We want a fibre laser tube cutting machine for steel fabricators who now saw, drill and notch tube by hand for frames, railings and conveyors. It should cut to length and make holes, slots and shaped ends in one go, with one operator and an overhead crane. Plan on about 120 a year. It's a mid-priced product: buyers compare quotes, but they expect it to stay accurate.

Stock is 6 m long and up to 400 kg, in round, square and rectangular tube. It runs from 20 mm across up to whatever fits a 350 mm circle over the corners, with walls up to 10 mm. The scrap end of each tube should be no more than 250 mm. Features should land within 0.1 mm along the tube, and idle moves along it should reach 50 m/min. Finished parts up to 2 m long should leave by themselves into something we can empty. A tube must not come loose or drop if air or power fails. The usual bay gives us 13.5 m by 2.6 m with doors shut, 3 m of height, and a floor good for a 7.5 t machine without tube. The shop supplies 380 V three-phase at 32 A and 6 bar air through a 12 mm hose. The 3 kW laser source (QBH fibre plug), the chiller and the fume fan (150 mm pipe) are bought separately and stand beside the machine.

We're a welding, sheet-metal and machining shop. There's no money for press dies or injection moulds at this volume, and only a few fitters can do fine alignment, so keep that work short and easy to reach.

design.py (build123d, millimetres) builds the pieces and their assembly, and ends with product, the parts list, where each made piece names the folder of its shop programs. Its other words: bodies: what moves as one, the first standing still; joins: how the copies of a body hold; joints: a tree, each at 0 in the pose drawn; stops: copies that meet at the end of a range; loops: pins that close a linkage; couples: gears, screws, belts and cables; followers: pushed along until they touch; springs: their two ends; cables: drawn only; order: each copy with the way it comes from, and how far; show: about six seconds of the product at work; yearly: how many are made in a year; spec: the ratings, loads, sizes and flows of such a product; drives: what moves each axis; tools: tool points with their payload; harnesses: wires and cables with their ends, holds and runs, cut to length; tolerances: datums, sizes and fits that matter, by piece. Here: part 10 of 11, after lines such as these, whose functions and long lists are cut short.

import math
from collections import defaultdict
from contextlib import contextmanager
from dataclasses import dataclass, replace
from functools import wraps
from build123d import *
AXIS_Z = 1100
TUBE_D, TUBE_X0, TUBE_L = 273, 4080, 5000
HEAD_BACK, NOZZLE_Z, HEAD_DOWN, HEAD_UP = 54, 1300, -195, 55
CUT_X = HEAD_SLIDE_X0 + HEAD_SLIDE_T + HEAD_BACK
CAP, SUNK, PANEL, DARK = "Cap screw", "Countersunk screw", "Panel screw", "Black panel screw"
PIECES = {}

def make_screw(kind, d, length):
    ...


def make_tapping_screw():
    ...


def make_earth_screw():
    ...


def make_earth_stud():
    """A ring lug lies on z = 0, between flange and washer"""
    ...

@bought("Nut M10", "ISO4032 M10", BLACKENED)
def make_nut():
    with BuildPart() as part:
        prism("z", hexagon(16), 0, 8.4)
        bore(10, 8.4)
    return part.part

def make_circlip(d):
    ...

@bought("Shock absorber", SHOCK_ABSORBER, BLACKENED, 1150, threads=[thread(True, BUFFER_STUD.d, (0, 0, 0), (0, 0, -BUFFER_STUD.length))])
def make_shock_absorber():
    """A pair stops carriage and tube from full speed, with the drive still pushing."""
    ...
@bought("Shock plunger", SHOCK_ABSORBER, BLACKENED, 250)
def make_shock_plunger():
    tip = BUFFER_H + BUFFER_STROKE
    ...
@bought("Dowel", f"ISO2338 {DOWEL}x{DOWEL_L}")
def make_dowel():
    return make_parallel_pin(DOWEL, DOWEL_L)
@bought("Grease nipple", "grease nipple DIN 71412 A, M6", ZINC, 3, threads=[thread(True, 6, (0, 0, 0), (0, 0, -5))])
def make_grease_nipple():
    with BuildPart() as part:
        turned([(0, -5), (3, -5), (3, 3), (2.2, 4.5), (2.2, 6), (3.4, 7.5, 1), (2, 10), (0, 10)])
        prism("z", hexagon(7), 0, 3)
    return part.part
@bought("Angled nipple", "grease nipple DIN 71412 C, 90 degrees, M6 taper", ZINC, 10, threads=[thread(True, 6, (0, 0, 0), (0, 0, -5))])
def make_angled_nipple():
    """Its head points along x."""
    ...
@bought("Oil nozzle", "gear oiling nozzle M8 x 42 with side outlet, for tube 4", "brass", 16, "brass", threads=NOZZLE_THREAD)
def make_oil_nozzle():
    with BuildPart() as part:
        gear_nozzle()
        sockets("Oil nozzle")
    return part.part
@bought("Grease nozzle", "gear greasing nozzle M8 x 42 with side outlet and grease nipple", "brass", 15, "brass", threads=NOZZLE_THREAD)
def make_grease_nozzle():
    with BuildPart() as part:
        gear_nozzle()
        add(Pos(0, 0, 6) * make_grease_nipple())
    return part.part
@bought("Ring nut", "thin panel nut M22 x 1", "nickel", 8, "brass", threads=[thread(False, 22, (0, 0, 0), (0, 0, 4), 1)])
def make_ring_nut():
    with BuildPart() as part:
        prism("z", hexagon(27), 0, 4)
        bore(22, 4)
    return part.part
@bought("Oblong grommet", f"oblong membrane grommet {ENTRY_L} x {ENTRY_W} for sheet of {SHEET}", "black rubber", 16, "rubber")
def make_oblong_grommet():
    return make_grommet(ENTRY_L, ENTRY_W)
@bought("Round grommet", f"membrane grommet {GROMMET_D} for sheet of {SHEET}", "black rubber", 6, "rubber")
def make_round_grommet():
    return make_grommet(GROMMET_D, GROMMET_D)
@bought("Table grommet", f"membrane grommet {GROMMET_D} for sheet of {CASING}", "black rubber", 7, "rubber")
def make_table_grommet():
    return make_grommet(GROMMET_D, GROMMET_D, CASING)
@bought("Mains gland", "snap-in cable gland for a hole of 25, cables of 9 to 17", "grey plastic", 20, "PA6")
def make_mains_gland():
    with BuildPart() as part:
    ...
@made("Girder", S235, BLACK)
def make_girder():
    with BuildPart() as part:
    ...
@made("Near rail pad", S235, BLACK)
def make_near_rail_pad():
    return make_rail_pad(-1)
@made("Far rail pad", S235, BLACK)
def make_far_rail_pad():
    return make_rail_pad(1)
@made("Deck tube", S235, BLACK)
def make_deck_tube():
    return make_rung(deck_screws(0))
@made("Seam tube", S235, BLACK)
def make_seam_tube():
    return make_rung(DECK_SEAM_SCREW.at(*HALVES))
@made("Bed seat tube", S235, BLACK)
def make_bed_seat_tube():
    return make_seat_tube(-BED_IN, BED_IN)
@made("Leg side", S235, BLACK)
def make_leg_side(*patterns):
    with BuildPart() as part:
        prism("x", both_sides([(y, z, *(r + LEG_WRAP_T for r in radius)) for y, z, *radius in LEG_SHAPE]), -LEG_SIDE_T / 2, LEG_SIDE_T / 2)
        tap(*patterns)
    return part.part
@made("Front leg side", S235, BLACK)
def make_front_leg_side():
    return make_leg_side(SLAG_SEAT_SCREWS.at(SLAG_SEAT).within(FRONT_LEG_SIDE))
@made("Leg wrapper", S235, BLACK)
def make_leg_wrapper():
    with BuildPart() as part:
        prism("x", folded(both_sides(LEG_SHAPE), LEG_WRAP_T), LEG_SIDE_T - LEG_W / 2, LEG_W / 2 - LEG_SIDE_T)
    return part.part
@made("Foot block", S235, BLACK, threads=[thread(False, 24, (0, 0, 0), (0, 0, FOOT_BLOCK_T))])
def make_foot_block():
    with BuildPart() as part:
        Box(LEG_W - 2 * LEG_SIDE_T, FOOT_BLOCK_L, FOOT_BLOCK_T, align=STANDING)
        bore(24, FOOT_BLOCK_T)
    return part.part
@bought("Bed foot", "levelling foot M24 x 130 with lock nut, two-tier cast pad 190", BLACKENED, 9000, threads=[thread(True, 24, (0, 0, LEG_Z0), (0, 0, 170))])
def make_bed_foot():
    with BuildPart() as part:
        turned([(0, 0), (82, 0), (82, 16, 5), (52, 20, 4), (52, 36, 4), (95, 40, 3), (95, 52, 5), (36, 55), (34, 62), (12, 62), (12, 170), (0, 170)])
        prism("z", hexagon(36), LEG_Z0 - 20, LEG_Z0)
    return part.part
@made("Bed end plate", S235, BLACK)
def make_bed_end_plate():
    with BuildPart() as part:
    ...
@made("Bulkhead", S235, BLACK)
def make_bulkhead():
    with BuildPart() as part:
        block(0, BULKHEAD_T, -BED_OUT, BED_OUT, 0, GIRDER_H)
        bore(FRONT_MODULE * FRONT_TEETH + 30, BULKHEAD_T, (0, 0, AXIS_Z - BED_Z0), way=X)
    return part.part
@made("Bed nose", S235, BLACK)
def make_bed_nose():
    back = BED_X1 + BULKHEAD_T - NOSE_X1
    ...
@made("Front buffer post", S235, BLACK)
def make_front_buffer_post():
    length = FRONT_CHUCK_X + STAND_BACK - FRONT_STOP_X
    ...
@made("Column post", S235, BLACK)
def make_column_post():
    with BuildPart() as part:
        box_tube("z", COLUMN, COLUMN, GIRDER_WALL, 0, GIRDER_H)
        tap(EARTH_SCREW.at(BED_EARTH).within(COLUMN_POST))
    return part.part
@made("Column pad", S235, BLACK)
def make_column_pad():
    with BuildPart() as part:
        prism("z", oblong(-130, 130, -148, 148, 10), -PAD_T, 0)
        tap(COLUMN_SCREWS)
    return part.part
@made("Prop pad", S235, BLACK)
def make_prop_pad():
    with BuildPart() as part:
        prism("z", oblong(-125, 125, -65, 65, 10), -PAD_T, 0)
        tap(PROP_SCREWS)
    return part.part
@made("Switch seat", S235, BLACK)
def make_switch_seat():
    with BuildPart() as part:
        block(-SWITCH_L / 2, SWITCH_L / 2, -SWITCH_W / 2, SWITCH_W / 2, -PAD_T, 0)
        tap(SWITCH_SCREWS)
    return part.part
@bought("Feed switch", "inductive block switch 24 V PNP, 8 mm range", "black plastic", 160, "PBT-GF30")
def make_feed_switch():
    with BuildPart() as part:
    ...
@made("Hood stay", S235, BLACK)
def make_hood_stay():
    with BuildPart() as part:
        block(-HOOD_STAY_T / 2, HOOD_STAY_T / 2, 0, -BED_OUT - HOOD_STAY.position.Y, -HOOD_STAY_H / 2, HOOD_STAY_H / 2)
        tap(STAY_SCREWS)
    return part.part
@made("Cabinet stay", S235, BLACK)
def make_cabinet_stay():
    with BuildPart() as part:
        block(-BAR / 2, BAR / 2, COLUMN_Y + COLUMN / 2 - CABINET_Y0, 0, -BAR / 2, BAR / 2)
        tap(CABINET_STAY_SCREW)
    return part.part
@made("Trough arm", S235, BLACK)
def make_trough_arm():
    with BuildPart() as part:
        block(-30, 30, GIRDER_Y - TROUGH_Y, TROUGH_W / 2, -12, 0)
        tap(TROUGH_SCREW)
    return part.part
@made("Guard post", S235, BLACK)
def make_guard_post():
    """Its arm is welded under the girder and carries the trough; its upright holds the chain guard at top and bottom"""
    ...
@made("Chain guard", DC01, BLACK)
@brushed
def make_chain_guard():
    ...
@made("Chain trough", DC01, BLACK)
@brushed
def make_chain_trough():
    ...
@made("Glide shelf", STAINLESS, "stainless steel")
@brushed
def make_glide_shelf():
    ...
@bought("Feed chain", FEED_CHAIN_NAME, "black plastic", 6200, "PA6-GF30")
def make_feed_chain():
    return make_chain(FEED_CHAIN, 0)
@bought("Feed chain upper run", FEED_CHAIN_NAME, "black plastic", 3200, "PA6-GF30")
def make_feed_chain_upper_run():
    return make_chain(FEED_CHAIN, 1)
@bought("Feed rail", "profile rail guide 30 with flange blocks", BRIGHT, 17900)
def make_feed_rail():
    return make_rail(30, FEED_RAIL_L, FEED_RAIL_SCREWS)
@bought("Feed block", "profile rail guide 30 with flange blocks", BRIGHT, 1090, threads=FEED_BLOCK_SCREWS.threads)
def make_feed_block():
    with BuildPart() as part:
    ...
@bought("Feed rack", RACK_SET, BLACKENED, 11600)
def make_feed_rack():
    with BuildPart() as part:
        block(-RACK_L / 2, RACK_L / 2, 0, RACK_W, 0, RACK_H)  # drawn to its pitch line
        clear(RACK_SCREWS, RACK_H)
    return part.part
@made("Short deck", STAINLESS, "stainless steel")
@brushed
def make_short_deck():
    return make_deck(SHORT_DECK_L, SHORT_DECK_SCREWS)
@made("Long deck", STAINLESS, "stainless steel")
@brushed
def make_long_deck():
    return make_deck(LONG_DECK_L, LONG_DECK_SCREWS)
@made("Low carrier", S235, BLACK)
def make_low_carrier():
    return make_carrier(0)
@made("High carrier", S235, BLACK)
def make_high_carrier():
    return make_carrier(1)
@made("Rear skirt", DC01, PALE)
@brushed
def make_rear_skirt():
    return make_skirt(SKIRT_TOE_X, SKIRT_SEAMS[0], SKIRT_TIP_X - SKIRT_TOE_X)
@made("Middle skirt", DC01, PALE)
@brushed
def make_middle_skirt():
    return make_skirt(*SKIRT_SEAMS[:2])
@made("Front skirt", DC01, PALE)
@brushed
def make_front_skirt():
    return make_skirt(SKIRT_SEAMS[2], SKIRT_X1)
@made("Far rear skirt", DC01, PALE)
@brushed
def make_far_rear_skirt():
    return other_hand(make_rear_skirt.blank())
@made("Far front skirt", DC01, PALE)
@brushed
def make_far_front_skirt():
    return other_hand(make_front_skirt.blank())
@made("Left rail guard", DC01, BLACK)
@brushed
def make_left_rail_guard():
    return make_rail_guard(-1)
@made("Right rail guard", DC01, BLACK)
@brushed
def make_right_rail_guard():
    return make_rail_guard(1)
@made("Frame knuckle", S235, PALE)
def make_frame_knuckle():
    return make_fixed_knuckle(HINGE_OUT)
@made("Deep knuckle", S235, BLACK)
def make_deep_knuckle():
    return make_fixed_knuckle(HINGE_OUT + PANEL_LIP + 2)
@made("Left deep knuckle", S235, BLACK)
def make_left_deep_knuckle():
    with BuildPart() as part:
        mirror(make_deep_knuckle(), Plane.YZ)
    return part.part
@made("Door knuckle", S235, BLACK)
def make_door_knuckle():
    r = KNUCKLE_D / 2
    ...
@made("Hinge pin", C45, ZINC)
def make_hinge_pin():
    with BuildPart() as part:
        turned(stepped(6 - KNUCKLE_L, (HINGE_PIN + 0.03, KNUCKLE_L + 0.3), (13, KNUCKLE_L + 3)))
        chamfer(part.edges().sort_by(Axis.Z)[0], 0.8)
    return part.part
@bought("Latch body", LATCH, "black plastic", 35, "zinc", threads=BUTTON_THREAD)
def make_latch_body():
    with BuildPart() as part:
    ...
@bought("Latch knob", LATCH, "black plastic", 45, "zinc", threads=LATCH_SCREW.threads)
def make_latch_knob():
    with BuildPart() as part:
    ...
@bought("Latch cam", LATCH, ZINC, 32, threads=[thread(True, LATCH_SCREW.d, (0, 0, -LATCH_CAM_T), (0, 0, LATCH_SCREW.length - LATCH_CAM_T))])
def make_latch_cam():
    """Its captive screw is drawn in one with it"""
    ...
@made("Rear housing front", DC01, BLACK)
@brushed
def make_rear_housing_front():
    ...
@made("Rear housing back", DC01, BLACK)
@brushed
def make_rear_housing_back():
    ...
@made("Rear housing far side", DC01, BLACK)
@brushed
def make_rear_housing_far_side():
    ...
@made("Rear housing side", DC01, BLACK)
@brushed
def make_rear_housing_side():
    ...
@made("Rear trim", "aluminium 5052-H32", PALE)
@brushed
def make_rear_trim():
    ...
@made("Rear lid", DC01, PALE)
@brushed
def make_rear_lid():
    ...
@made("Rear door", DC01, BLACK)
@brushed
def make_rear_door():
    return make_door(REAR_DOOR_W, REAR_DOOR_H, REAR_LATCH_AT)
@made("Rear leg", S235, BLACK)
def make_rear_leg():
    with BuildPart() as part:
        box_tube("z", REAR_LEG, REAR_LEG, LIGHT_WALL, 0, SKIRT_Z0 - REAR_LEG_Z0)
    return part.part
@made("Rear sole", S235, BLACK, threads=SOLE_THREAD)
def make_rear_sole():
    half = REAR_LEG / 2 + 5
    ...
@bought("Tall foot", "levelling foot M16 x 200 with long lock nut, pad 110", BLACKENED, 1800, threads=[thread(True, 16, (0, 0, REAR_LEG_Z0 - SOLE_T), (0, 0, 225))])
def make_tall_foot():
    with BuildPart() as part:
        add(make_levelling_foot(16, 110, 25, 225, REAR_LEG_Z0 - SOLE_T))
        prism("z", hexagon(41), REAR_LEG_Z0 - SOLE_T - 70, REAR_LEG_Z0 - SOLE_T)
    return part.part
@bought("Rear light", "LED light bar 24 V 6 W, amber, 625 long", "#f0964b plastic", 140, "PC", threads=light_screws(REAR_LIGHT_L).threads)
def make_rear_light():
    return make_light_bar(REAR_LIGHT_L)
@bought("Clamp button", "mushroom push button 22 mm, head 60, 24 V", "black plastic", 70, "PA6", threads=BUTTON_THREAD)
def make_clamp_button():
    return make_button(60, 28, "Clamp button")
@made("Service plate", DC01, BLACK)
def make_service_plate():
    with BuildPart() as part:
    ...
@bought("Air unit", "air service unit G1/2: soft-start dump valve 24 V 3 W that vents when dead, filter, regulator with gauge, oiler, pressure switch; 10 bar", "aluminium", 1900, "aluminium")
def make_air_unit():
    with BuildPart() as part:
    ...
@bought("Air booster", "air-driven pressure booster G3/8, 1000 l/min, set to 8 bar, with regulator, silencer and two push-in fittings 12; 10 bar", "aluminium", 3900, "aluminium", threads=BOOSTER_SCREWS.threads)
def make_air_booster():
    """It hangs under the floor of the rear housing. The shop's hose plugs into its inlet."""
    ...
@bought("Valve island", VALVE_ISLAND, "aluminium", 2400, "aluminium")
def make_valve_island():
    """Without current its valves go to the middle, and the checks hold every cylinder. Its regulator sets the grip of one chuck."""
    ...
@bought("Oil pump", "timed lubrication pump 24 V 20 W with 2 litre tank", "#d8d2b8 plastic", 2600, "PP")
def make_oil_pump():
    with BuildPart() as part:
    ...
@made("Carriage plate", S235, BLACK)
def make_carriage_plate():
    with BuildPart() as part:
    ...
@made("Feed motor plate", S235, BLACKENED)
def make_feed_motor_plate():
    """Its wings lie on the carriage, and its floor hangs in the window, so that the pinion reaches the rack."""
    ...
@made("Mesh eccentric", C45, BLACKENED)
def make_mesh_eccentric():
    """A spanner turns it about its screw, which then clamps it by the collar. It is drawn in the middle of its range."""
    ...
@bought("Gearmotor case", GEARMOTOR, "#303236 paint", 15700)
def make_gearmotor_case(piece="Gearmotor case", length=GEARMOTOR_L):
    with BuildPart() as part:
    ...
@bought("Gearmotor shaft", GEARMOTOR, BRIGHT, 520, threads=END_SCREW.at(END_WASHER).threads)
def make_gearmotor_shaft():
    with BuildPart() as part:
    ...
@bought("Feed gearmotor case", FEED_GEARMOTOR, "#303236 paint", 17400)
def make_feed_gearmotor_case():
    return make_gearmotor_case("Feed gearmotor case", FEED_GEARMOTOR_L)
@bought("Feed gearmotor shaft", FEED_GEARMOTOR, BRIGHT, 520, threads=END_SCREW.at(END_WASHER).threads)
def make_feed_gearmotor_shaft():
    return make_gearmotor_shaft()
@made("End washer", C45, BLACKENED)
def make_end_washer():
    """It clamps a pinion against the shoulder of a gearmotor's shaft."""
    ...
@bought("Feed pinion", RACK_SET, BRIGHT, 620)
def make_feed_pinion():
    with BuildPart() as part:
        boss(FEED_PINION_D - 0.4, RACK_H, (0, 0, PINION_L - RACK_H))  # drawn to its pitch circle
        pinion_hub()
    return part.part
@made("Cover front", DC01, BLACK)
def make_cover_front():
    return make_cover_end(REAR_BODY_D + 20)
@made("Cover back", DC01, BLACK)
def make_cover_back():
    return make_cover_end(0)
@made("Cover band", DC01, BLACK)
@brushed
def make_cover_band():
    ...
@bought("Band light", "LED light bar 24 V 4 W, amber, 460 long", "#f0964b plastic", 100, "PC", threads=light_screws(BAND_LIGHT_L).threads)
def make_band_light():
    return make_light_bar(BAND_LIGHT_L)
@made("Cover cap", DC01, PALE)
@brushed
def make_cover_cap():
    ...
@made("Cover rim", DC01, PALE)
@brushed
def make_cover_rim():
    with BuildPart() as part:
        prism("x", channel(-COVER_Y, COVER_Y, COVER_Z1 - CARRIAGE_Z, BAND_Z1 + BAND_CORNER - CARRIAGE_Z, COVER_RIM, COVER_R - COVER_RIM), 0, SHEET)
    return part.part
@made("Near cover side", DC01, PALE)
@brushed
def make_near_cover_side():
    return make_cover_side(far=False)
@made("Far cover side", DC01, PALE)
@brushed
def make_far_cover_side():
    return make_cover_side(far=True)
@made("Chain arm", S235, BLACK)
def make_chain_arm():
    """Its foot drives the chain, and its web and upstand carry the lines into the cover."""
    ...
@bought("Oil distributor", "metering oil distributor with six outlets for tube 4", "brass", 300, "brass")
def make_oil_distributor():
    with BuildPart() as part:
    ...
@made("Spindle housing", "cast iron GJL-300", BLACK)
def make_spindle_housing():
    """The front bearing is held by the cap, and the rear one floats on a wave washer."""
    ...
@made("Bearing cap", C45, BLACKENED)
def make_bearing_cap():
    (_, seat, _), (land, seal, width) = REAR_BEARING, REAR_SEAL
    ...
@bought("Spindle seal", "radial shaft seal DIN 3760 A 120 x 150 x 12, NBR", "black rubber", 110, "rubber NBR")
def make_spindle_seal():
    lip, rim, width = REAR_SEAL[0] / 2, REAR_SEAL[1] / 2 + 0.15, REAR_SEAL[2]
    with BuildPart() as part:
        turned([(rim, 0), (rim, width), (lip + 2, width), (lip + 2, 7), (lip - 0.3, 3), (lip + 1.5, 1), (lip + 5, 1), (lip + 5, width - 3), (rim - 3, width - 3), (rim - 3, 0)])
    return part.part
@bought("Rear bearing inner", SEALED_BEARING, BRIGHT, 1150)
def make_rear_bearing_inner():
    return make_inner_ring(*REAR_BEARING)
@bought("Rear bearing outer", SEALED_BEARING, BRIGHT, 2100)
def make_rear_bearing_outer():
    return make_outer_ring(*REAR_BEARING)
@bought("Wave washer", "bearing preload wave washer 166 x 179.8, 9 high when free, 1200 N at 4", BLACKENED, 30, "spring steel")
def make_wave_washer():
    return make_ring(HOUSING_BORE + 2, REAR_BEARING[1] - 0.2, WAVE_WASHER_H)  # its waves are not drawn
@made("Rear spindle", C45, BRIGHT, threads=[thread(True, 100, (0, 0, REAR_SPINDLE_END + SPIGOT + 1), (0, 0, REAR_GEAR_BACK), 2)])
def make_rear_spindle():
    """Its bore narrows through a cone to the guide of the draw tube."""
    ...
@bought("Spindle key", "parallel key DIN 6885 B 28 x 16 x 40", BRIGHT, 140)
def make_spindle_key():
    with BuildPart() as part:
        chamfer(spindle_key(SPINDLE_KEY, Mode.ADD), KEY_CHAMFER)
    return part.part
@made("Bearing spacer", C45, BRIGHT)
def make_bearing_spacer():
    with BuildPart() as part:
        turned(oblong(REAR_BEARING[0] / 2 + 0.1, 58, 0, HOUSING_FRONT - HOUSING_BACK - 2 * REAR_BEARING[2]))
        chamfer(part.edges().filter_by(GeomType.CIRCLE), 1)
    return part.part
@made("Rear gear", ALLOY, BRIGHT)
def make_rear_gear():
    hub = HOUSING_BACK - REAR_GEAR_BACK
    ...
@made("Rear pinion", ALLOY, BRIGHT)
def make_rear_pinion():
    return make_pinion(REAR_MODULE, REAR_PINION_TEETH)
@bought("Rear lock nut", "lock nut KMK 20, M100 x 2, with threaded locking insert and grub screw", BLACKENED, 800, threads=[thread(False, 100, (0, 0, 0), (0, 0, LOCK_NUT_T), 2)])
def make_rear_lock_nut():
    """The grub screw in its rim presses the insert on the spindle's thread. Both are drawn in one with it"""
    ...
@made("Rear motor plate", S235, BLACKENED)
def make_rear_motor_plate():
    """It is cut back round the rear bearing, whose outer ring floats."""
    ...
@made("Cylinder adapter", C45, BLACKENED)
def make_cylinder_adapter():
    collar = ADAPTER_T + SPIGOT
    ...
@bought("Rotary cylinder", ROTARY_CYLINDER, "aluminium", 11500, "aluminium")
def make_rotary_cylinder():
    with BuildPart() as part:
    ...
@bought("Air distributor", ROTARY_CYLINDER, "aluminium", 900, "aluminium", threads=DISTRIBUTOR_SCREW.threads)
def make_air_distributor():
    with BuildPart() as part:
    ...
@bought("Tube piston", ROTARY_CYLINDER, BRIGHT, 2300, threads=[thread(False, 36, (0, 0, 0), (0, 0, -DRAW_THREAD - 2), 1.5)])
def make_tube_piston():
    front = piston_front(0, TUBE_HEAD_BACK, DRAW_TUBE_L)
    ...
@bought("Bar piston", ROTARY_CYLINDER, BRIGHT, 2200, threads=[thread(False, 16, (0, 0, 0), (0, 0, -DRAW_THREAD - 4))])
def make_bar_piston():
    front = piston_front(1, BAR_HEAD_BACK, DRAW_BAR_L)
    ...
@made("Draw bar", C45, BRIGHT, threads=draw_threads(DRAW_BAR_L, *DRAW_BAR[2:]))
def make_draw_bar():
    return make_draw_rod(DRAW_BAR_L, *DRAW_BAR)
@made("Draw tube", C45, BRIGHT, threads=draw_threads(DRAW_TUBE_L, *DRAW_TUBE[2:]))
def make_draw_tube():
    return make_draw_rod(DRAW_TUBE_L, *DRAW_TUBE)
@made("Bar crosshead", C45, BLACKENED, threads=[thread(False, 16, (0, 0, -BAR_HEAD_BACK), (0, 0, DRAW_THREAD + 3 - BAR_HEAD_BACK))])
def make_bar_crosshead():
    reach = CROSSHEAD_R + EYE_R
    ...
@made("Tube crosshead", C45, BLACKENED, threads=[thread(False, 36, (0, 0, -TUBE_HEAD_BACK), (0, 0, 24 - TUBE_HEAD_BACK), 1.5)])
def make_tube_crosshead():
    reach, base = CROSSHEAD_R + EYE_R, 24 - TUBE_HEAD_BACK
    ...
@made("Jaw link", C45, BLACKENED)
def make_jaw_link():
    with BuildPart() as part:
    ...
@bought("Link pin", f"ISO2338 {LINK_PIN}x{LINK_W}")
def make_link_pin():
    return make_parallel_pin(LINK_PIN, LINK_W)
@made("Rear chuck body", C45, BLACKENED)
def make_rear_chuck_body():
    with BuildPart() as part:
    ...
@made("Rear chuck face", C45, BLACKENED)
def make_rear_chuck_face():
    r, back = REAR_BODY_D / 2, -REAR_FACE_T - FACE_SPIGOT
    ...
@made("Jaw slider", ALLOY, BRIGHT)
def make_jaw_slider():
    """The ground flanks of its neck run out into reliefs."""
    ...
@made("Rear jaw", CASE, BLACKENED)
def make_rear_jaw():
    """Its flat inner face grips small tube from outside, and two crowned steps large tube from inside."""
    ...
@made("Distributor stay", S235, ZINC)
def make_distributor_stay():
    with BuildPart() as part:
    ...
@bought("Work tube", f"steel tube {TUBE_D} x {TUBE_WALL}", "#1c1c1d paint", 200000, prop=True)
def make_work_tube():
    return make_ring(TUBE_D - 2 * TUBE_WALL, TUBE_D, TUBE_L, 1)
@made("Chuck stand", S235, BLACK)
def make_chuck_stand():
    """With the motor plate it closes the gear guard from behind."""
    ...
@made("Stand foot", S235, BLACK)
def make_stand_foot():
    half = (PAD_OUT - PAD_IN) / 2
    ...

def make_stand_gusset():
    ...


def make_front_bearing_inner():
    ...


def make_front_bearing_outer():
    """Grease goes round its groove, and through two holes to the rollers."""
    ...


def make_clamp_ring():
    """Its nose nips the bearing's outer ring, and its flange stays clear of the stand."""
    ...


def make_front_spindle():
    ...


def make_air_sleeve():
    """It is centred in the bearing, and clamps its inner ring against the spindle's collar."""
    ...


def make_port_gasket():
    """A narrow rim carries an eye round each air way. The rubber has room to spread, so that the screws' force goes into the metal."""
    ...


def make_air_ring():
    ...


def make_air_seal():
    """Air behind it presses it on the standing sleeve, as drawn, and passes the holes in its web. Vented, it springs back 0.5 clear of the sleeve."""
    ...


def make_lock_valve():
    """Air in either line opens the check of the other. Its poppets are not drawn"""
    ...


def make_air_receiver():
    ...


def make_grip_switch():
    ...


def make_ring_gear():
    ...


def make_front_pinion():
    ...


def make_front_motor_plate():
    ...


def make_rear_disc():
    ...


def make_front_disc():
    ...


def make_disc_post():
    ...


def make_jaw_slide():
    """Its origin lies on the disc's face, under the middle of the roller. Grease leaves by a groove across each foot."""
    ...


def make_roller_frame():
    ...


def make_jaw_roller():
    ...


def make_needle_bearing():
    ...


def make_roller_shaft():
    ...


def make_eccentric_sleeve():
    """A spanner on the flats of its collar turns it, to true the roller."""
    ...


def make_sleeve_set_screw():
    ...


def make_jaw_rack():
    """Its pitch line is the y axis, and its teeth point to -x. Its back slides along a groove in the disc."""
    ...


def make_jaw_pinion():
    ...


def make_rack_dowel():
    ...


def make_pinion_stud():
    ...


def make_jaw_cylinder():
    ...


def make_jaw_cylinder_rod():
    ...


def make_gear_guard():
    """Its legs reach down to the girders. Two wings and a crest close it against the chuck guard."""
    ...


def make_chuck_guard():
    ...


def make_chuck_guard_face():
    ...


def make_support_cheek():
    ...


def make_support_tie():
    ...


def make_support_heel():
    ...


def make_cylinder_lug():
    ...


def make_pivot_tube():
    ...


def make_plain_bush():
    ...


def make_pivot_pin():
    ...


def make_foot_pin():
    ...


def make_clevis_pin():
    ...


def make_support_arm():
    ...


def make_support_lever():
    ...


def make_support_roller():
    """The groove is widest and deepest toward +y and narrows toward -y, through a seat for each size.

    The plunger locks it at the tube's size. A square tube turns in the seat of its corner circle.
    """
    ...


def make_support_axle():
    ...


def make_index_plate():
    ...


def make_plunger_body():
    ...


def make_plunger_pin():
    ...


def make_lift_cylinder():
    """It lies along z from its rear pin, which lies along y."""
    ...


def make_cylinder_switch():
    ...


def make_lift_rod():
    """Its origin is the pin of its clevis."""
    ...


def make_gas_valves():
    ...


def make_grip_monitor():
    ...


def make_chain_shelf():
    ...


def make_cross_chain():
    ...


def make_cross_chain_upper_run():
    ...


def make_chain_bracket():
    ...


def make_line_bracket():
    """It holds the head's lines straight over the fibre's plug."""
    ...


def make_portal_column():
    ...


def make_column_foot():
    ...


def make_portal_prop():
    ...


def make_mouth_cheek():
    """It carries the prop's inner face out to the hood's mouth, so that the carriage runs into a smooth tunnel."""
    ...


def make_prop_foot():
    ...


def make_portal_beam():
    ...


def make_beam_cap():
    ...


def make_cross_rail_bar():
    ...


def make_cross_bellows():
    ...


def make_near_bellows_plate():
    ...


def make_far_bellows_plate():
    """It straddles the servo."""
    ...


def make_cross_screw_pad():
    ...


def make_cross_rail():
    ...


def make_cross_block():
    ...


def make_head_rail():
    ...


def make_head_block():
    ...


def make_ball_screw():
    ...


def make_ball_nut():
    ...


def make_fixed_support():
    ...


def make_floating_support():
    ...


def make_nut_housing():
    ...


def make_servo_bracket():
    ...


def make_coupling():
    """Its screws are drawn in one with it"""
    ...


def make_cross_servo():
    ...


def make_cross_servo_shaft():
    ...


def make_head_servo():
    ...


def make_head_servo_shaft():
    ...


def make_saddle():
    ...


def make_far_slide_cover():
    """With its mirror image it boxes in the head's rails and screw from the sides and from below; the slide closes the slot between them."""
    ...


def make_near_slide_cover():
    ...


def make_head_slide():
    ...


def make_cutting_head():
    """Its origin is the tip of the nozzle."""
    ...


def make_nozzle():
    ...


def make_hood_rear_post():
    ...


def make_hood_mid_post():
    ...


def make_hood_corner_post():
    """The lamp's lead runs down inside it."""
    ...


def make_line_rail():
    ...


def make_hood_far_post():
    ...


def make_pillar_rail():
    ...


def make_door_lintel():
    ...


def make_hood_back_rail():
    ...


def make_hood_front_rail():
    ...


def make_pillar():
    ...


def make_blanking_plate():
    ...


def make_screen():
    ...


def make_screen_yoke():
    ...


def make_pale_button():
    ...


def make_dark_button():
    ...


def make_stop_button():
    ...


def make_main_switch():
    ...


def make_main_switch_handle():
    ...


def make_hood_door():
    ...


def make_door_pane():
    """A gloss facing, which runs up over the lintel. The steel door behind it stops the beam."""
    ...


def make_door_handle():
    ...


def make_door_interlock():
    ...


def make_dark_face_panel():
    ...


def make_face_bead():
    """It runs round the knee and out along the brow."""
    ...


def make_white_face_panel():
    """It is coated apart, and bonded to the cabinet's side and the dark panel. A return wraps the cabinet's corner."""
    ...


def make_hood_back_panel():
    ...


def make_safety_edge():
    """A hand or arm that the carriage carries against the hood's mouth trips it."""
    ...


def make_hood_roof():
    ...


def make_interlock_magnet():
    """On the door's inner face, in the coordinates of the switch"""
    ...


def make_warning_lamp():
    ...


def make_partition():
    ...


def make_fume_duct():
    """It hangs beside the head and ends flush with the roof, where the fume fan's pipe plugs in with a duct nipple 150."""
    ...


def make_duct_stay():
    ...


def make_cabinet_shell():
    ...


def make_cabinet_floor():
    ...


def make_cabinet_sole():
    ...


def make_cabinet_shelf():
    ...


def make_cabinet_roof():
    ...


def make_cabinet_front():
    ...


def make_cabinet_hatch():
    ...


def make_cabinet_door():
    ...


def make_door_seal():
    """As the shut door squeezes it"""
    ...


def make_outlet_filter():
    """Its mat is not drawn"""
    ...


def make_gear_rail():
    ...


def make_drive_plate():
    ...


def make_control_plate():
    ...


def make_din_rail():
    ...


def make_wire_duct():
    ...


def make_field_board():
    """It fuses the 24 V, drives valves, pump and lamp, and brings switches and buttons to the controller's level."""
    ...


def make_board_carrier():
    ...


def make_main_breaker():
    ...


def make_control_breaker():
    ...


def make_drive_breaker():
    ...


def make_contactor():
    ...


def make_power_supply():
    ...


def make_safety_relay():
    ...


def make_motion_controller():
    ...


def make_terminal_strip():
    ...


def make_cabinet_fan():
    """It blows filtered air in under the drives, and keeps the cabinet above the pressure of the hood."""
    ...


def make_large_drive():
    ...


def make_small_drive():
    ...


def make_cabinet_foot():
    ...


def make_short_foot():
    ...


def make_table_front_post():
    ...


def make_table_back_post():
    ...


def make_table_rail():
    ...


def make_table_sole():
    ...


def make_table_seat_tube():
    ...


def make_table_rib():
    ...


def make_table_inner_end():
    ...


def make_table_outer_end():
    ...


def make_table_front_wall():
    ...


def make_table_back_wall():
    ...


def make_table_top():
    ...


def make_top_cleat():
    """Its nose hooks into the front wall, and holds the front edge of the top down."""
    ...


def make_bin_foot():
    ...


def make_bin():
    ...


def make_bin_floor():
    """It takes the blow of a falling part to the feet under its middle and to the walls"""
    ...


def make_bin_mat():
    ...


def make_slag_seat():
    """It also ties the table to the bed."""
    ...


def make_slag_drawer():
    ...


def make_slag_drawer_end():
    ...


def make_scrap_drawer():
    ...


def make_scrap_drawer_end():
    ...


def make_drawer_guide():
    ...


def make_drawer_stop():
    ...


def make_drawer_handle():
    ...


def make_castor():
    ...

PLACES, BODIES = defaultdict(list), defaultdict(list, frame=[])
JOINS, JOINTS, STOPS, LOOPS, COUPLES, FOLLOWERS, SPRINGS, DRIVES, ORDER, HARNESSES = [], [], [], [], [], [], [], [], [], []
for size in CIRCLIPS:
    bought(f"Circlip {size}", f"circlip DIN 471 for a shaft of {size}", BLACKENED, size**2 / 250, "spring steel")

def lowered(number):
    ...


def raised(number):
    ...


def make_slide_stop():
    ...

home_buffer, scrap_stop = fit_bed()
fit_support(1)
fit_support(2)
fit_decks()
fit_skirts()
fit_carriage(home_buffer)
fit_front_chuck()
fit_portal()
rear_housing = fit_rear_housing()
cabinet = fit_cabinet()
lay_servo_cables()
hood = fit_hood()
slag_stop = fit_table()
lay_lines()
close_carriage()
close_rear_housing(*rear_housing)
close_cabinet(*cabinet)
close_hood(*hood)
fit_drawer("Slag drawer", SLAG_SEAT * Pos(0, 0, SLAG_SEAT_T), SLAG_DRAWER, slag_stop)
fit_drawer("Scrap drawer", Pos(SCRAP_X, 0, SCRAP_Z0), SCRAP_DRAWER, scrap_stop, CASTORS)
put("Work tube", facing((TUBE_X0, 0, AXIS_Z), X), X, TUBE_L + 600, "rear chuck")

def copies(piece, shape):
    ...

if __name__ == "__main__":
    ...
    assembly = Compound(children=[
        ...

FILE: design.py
        *copies("Stand gusset", make_stand_gusset()),  # Stand gusset
        *copies("Front bearing inner", make_front_bearing_inner()),  # Front bearing inner
        *copies("Front bearing outer", make_front_bearing_outer()),  # Front bearing outer
        *copies("Clamp ring", make_clamp_ring()),  # Clamp ring
        *copies("Front spindle", make_front_spindle()),  # Front spindle
        *copies("Air sleeve", make_air_sleeve()),  # Air sleeve
        *copies("Port gasket", make_port_gasket()),  # Port gasket
        *copies("Air ring", make_air_ring()),  # Air ring
        *copies("Air seal", make_air_seal()),  # Air seal
        *copies("Lock valve", make_lock_valve()),  # Lock valve
        *copies("Air receiver", make_air_receiver()),  # Air receiver
        *copies("Grip switch", make_grip_switch()),  # Grip switch
        *copies("Ring gear", make_ring_gear()),  # Ring gear
        *copies("Front pinion", make_front_pinion()),  # Front pinion
        *copies("Front motor plate", make_front_motor_plate()),  # Front motor plate
        *copies("Rear disc", make_rear_disc()),  # Rear disc
        *copies("Front disc", make_front_disc()),  # Front disc
        *copies("Disc post", make_disc_post()),  # Disc post
        *copies("Jaw slide", make_jaw_slide()),  # Jaw slide
        *copies("Roller frame", make_roller_frame()),  # Roller frame
        *copies("Jaw roller", make_jaw_roller()),  # Jaw roller
        *copies("Needle bearing", make_needle_bearing()),  # Needle bearing
        *copies("Roller shaft", make_roller_shaft()),  # Roller shaft
        *copies("Eccentric sleeve", make_eccentric_sleeve()),  # Eccentric sleeve
        *copies("Sleeve set screw", make_sleeve_set_screw()),  # Sleeve set screw
        *copies("Jaw rack", make_jaw_rack()),  # Jaw rack
        *copies("Jaw pinion", make_jaw_pinion()),  # Jaw pinion
        *copies("Rack dowel", make_rack_dowel()),  # Rack dowel
        *copies("Pinion stud", make_pinion_stud()),  # Pinion stud
        *copies("Jaw cylinder", make_jaw_cylinder()),  # Jaw cylinder
        *copies("Jaw cylinder rod", make_jaw_cylinder_rod()),  # Jaw cylinder rod
        *copies("Gear guard", make_gear_guard()),  # Gear guard
        *copies("Chuck guard", make_chuck_guard()),  # Chuck guard
        *copies("Chuck guard face", make_chuck_guard_face()),  # Chuck guard face
        *copies("Support cheek", make_support_cheek()),  # Support cheek
        *copies("Support tie", make_support_tie()),  # Support tie
        *copies("Support heel", make_support_heel()),  # Support heel
        *copies("Cylinder lug", make_cylinder_lug()),  # Cylinder lug
        *copies("Pivot tube", make_pivot_tube()),  # Pivot tube
        *copies("Plain bush", make_plain_bush()),  # Plain bush
        *copies("Pivot pin", make_pivot_pin()),  # Pivot pin
        *copies("Foot pin", make_foot_pin()),  # Foot pin
        *copies("Clevis pin", make_clevis_pin()),  # Clevis pin
        *copies("Support arm", make_support_arm()),  # Support arm
        *copies("Support lever", make_support_lever()),  # Support lever
        *copies("Support roller", make_support_roller()),  # Support roller
        *copies("Support axle", make_support_axle()),  # Support axle
        *copies("Index plate", make_index_plate()),  # Index plate
        *copies("Plunger body", make_plunger_body()),  # Plunger body
        *copies("Plunger pin", make_plunger_pin()),  # Plunger pin
        *copies("Lift cylinder", make_lift_cylinder()),  # Lift cylinder
        *copies("Cylinder switch", make_cylinder_switch()),  # Cylinder switch
        *copies("Lift rod", make_lift_rod()),  # Lift rod
        *copies("Gas valves", make_gas_valves()),  # Gas valves
        *copies("Grip monitor", make_grip_monitor()),  # Grip monitor
        *copies("Chain shelf", make_chain_shelf()),  # Chain shelf
        *copies("Cross chain", make_cross_chain()),  # Cross chain
        *copies("Cross chain upper run", make_cross_chain_upper_run()),  # Cross chain upper run
        *copies("Chain bracket", make_chain_bracket()),  # Chain bracket
        *copies("Line bracket", make_line_bracket()),  # Line bracket
        *copies("Portal column", make_portal_column()),  # Portal column
        *copies("Column foot", make_column_foot()),  # Column foot
        *copies("Portal prop", make_portal_prop()),  # Portal prop
        *copies("Mouth cheek", make_mouth_cheek()),  # Mouth cheek
        *copies("Prop foot", make_prop_foot()),  # Prop foot
        *copies("Portal beam", make_portal_beam()),  # Portal beam
        *copies("Beam cap", make_beam_cap()),  # Beam cap
        *copies("Cross rail bar", make_cross_rail_bar()),  # Cross rail bar
        *copies("Cross bellows", make_cross_bellows()),  # Cross bellows
        *copies("Near bellows plate", make_near_bellows_plate()),  # Near bellows plate
        *copies("Far bellows plate", make_far_bellows_plate()),  # Far bellows plate
        *copies("Cross screw pad", make_cross_screw_pad()),  # Cross screw pad
        *copies("Cross rail", make_cross_rail()),  # Cross rail
        *copies("Cross block", make_cross_block()),  # Cross block
        *copies("Head rail", make_head_rail()),  # Head rail
        *copies("Head block", make_head_block()),  # Head block
        *copies("Ball screw", make_ball_screw()),  # Ball screw
        *copies("Ball nut", make_ball_nut()),  # Ball nut
        *copies("Fixed support", make_fixed_support()),  # Fixed support
        *copies("Floating support", make_floating_support()),  # Floating support
        *copies("Nut housing", make_nut_housing()),  # Nut housing
        *copies("Servo bracket", make_servo_bracket()),  # Servo bracket
        *copies("Coupling", make_coupling()),  # Coupling
        *copies("Cross servo", make_cross_servo()),  # Cross servo
        *copies("Cross servo shaft", make_cross_servo_shaft()),  # Cross servo shaft
        *copies("Head servo", make_head_servo()),  # Head servo
        *copies("Head servo shaft", make_head_servo_shaft()),  # Head servo shaft
        *copies("Saddle", make_saddle()),  # Saddle
        *copies("Far slide cover", make_far_slide_cover()),  # Far slide cover
        *copies("Near slide cover", make_near_slide_cover()),  # Near slide cover
        *copies("Head slide", make_head_slide()),  # Head slide
        *copies("Cutting head", make_cutting_head()),  # Cutting head
        *copies("Nozzle", make_nozzle()),  # Nozzle
        *copies("Hood rear post", make_hood_rear_post()),  # Hood rear post
        *copies("Hood mid post", make_hood_mid_post()),  # Hood mid post
        *copies("Hood corner post", make_hood_corner_post()),  # Hood corner post
        *copies("Line rail", make_line_rail()),  # Line rail
        *copies("Hood far post", make_hood_far_post()),  # Hood far post
        *copies("Pillar rail", make_pillar_rail()),  # Pillar rail
        *copies("Door lintel", make_door_lintel()),  # Door lintel
        *copies("Hood back rail", make_hood_back_rail()),  # Hood back rail
        *copies("Hood front rail", make_hood_front_rail()),  # Hood front rail
        *copies("Pillar", make_pillar()),  # Pillar
        *copies("Blanking plate", make_blanking_plate()),  # Blanking plate
        *copies("Screen", make_screen()),  # Screen
        *copies("Screen yoke", make_screen_yoke()),  # Screen yoke
        *copies("Pale button", make_pale_button()),  # Pale button
        *copies("Dark button", make_dark_button()),  # Dark button
        *copies("Stop button", make_stop_button()),  # Stop button
        *copies("Main switch", make_main_switch()),  # Main switch
        *copies("Main switch handle", make_main_switch_handle()),  # Main switch handle
        *copies("Hood door", make_hood_door()),  # Hood door
        *copies("Door pane", make_door_pane()),  # Door pane
        *copies("Door handle", make_door_handle()),  # Door handle
        *copies("Interlock magnet", make_interlock_magnet()),  # Interlock magnet
        *copies("Door interlock", make_door_interlock()),  # Door interlock
        *copies("Dark face panel", make_dark_face_panel()),  # Dark face panel
        *copies("Face bead", make_face_bead()),  # Face bead
        *copies("White face panel", make_white_face_panel()),  # White face panel
        *copies("Hood back panel", make_hood_back_panel()),  # Hood back panel
        *copies("Safety edge", make_safety_edge()),  # Safety edge
        *copies("Hood roof", make_hood_roof()),  # Hood roof
        *copies("Warning lamp", make_warning_lamp()),  # Warning lamp
        *copies("Partition", make_partition()),  # Partition
        *copies("Fume duct", make_fume_duct()),  # Fume duct
        *copies("Duct stay", make_duct_stay()),  # Duct stay
        *copies("Cabinet shell", make_cabinet_shell()),  # Cabinet shell
        *copies("Cabinet floor", make_cabinet_floor()),  # Cabinet floor

        *copies("Cabinet sole", make_cabinet_sole()),  # Cabinet sole
        *copies("Cabinet shelf", make_cabinet_shelf()),  # Cabinet shelf
        *copies("Cabinet roof", make_cabinet_roof()),  # Cabinet roof
        *copies("Cabinet front", make_cabinet_front()),  # Cabinet front
        *copies("Cabinet hatch", make_cabinet_hatch()),  # Cabinet hatch
        *copies("Cabinet door", make_cabinet_door()),  # Cabinet door
        *copies("Door seal", make_door_seal()),  # Door seal
        *copies("Outlet filter", make_outlet_filter()),  # Outlet filter
        *copies("Gear rail", make_gear_rail()),  # Gear rail
        *copies("Drive plate", make_drive_plate()),  # Drive plate
        *copies("Control plate", make_control_plate()),  # Control plate
        *copies("DIN rail", make_din_rail()),  # DIN rail
        *copies("Wire duct", make_wire_duct()),  # Wire duct
        *copies("Field board", make_field_board()),  # Field board
        *copies("Board carrier", make_board_carrier()),  # Board carrier
        *copies("Main breaker", make_main_breaker()),  # Main breaker
        *copies("Control breaker", make_control_breaker()),  # Control breaker
        *copies("Drive breaker", make_drive_breaker()),  # Drive breaker
        *copies("Contactor", make_contactor()),  # Contactor
        *copies("Power supply", make_power_supply()),  # Power supply
        *copies("Safety relay", make_safety_relay()),  # Safety relay
        *copies("Motion controller", make_motion_controller()),  # Motion controller
        *copies("Terminal strip", make_terminal_strip()),  # Terminal strip
        *copies("Cabinet fan", make_cabinet_fan()),  # Cabinet fan
        *copies("Large drive", make_large_drive()),  # Large drive
        *copies("Small drive", make_small_drive()),  # Small drive
        *copies("Cabinet foot", make_cabinet_foot()),  # Cabinet foot
        *copies("Short foot", make_short_foot()),  # Short foot
        *copies("Table front post", make_table_front_post()),  # Table front post
        *copies("Table back post", make_table_back_post()),  # Table back post
        *copies("Table rail", make_table_rail()),  # Table rail
        *copies("Table sole", make_table_sole()),  # Table sole
        *copies("Table seat tube", make_table_seat_tube()),  # Table seat tube
        *copies("Table rib", make_table_rib()),  # Table rib
        *copies("Table inner end", make_table_inner_end()),  # Table inner end
        *copies("Table outer end", make_table_outer_end()),  # Table outer end
        *copies("Table front wall", make_table_front_wall()),  # Table front wall
        *copies("Table back wall", make_table_back_wall()),  # Table back wall
        *copies("Table top", make_table_top()),  # Table top
        *copies("Top cleat", make_top_cleat()),  # Top cleat
        *copies("Bin foot", make_bin_foot()),  # Bin foot
        *copies("Bin", make_bin()),  # Bin
        *copies("Bin floor", make_bin_floor()),  # Bin floor
        *copies("Bin mat", make_bin_mat()),  # Bin mat
        *copies("Slag seat", make_slag_seat()),  # Slag seat
        *copies("Slag drawer", make_slag_drawer()),  # Slag drawer
        *copies("Slag drawer end", make_slag_drawer_end()),  # Slag drawer end
        *copies("Scrap drawer", make_scrap_drawer()),  # Scrap drawer
        *copies("Scrap drawer end", make_scrap_drawer_end()),  # Scrap drawer end
        *copies("Drawer guide", make_drawer_guide()),  # Drawer guide
        *copies("Drawer stop", make_drawer_stop()),  # Drawer stop
        *copies("Drawer handle", make_drawer_handle()),  # Drawer handle
        *copies("Castor", make_castor()),  # Castor
        *copies("Circlip 15", make_circlip(15)),  # Circlip 15
        *copies("Circlip 25", make_circlip(25)),  # Circlip 25
        *copies("Circlip 30", make_circlip(30)),  # Circlip 30
        *copies("Circlip 40", make_circlip(40)),  # Circlip 40
        *copies("Slide stop", make_slide_stop()),  # Slide stop
        *copies("Tapping screw 4.2x13", make_tapping_screw()),  # Tapping screw 4.2x13
        *copies("Black tapping screw 4.2x13", make_tapping_screw()),  # Black tapping screw 4.2x13
        *copies("Earth stud", make_earth_stud()),  # Earth stud
        *copies("Earth screw", make_earth_screw()),  # Earth screw
        *copies("Black panel screw M4x8", make_screw(DARK, 4, 8)),  # Black panel screw M4x8
        *copies("Black panel screw M5x8", make_screw(DARK, 5, 8)),  # Black panel screw M5x8
        *copies("Black panel screw M5x10", make_screw(DARK, 5, 10)),  # Black panel screw M5x10
        *copies("Cap screw M4x8", make_screw(CAP, 4, 8)),  # Cap screw M4x8
        *copies("Cap screw M4x10", make_screw(CAP, 4, 10)),  # Cap screw M4x10
        *copies("Cap screw M4x30", make_screw(CAP, 4, 30)),  # Cap screw M4x30
        *copies("Cap screw M5x20", make_screw(CAP, 5, 20)),  # Cap screw M5x20
        *copies("Cap screw M5x30", make_screw(CAP, 5, 30)),  # Cap screw M5x30
        *copies("Cap screw M6x12", make_screw(CAP, 6, 12)),  # Cap screw M6x12
        *copies("Cap screw M6x20", make_screw(CAP, 6, 20)),  # Cap screw M6x20
        *copies("Cap screw M6x25", make_screw(CAP, 6, 25)),  # Cap screw M6x25
        *copies("Cap screw M6x45", make_screw(CAP, 6, 45)),  # Cap screw M6x45
        *copies("Cap screw M6x50", make_screw(CAP, 6, 50)),  # Cap screw M6x50
        *copies("Cap screw M6x60", make_screw(CAP, 6, 60)),  # Cap screw M6x60
        *copies("Cap screw M8x12", make_screw(CAP, 8, 12)),  # Cap screw M8x12
        *copies("Cap screw M8x20", make_screw(CAP, 8, 20)),  # Cap screw M8x20
        *copies("Cap screw M8x25", make_screw(CAP, 8, 25)),  # Cap screw M8x25
        *copies("Cap screw M8x30", make_screw(CAP, 8, 30)),  # Cap screw M8x30
        *copies("Cap screw M8x35", make_screw(CAP, 8, 35)),  # Cap screw M8x35
        *copies("Cap screw M8x90", make_screw(CAP, 8, 90)),  # Cap screw M8x90
        *copies("Cap screw M10x20", make_screw(CAP, 10, 20)),  # Cap screw M10x20
        *copies("Cap screw M10x25", make_screw(CAP, 10, 25)),  # Cap screw M10x25
        *copies("Cap screw M10x40", make_screw(CAP, 10, 40)),  # Cap screw M10x40
        *copies("Cap screw M10x60", make_screw(CAP, 10, 60)),  # Cap screw M10x60
        *copies("Cap screw M10x70", make_screw(CAP, 10, 70)),  # Cap screw M10x70
        *copies("Cap screw M12x40", make_screw(CAP, 12, 40)),  # Cap screw M12x40
        *copies("Cap screw M12x45", make_screw(CAP, 12, 45)),  # Cap screw M12x45
        *copies("Cap screw M16x45", make_screw(CAP, 16, 45)),  # Cap screw M16x45
        *copies("Cap screw M16x50", make_screw(CAP, 16, 50)),  # Cap screw M16x50
        *copies("Countersunk screw M6x12", make_screw(SUNK, 6, 12)),  # Countersunk screw M6x12
        *copies("Countersunk screw M10x25", make_screw(SUNK, 10, 25)),  # Countersunk screw M10x25
        *copies("Countersunk screw M10x40", make_screw(SUNK, 10, 40)),  # Countersunk screw M10x40
        *copies("Countersunk screw M12x50", make_screw(SUNK, 12, 50)),  # Countersunk screw M12x50
        *copies("Panel screw M4x6", make_screw(PANEL, 4, 6)),  # Panel screw M4x6
        *copies("Panel screw M4x8", make_screw(PANEL, 4, 8)),  # Panel screw M4x8
        *copies("Panel screw M5x8", make_screw(PANEL, 5, 8)),  # Panel screw M5x8
        *copies("Panel screw M5x10", make_screw(PANEL, 5, 10)),  # Panel screw M5x10
        *copies("Panel screw M5x12", make_screw(PANEL, 5, 12)),  # Panel screw M5x12
        *copies("Panel screw M6x12", make_screw(PANEL, 6, 12)),  # Panel screw M6x12
        *copies("Panel screw M6x16", make_screw(PANEL, 6, 16)),  # Panel screw M6x16
    ])

product = {
    "name": "Fibre laser tube cutter, 350 mm x 6 m",
    "yearly": 120,

    "pieces": PIECES,
    "bodies": BODIES,
    "joins": JOINS,  # screws, studs and draw rods on the chucks, carriage and slides are set with thread locker, which is not listed
    "joints": JOINTS,
    "stops": STOPS,
    "loops": LOOPS,
    "couples": COUPLES,
    "followers": FOLLOWERS,
    "springs": SPRINGS,  # the bellows stretch with the saddle but push on nothing
    "drives": DRIVES,  # the controller turns both chucks in step; the feed speeds up at 0.6 g empty and at 0.1 g with 400 kg
    "tools": [
        {"on": "Rear chuck face-1", "at": [TUBE_X0, 0, AXIS_Z], "payload_kg": 400},
        {"on": "Cutting head-1", "at": [CUT_X, 0, NOZZLE_Z], "payload_kg": 2},
    ],
    "tolerances": {"together": [["Spindle housing", "Carriage plate"]]},  # the housing is aligned and screwed down, and then both dowel holes are reamed through foot and plate
    "order": ORDER,
    "show": [
        {"move": {"support 2": raised(2)}, "seconds": 0.3},
        {"move": {"front jaws upright": 35, "front jaws level": 35, "rear jaws level": -7, "rear jaws upright": -7}, "seconds": 0.4},
        {"move": {"front jaws upright": 0, "front jaws level": 0, "rear jaws level": 0, "rear jaws upright": 0, "support 1": lowered(1)}, "seconds": 0.4},
        {"move": {"feed": 700}, "seconds": 0.7},
        {"move": {"head": AXIS_Z + TUBE_D / 2 + 1 - NOZZLE_Z, "support 2": lowered(2)}, "seconds": 0.5},
        {"move": {"cross": 50, "feed": 800}, "seconds": 0.4},
        {"move": {"cross": -50, "feed": 900}, "seconds": 0.4},
        {"move": {"cross": 0, "feed": 2900}, "seconds": 1.2},
        {"move": {"support 3": raised(3), "support 4": raised(4)}, "seconds": 0.5},
        {"move": {"rear chuck": 360, "front chuck": 360}, "seconds": 1.3},
        {"move": {"head": HEAD_UP, "support 3": lowered(3), "support 4": lowered(4)}, "seconds": 0.5},
    ],
    # Electrics
    # 380 V three-phase, 32 A: main switch, breaker and two contactors, then the large drives, and through a 6 A breaker the small ones.
    # The control breaker, ahead of the contactors, feeds the 24 V supply and the electronics of all five drives, so that the bus stays up in a stop.
    # Large drives 1 to 3 feed the rear chuck, the feed, with its brake, and the front chuck by 2.5 mm2; small drives 1 and 2 the head, with its brake, and the cross slide by 0.75 mm2.
    # The earth terminals reach supply, drives, motors, cabinet and bed; each cabinet door has its own strap. All else carries 24 V only.
    # 24 V, 9.5 A of 15, through the field board's four fuses: screen and fan; controller, relay and brakes; valves, pump and lamps; switches and buttons.
    # The field board drives both coils of eight air valves, both gas valves, the oil pump and the lamp, and reads eight switch lines and six buttons.
    # Four switches lie along the feed and one watches the air; two tell, through the rear valve island, that the supports are down before the carriage comes.
    # The rear chuck's pressure switch feeds the monitor of the front chuck's four radio switches, so one signal tells that all jaws grip.
    # A chuck lets go only while a coil is live, so it holds when power or air fails.
    # Safety relay, two channels: a stop button at the rear, the hood and the table, the door interlock and the safety edge. The last button of the pillar resets it.
    # At once it opens both interlock loops of the laser source, cuts off the air and gas valves, dumps the air, and has the drives brake.
    # After 1.5 s it drops the drives' torque and both contactors, and the brakes of feed and head close.
    # With its cover within 300 of the hood the feed runs at 250 mm/s at most, and stops in 12 of the safety edge's 25.
    # Laser source, chiller and fume fan stand apart: the gases end at the hood's back panel and the duct on its roof; fibre, water and laser cable go on.
    "cables": [],
    "harnesses": HARNESSES,
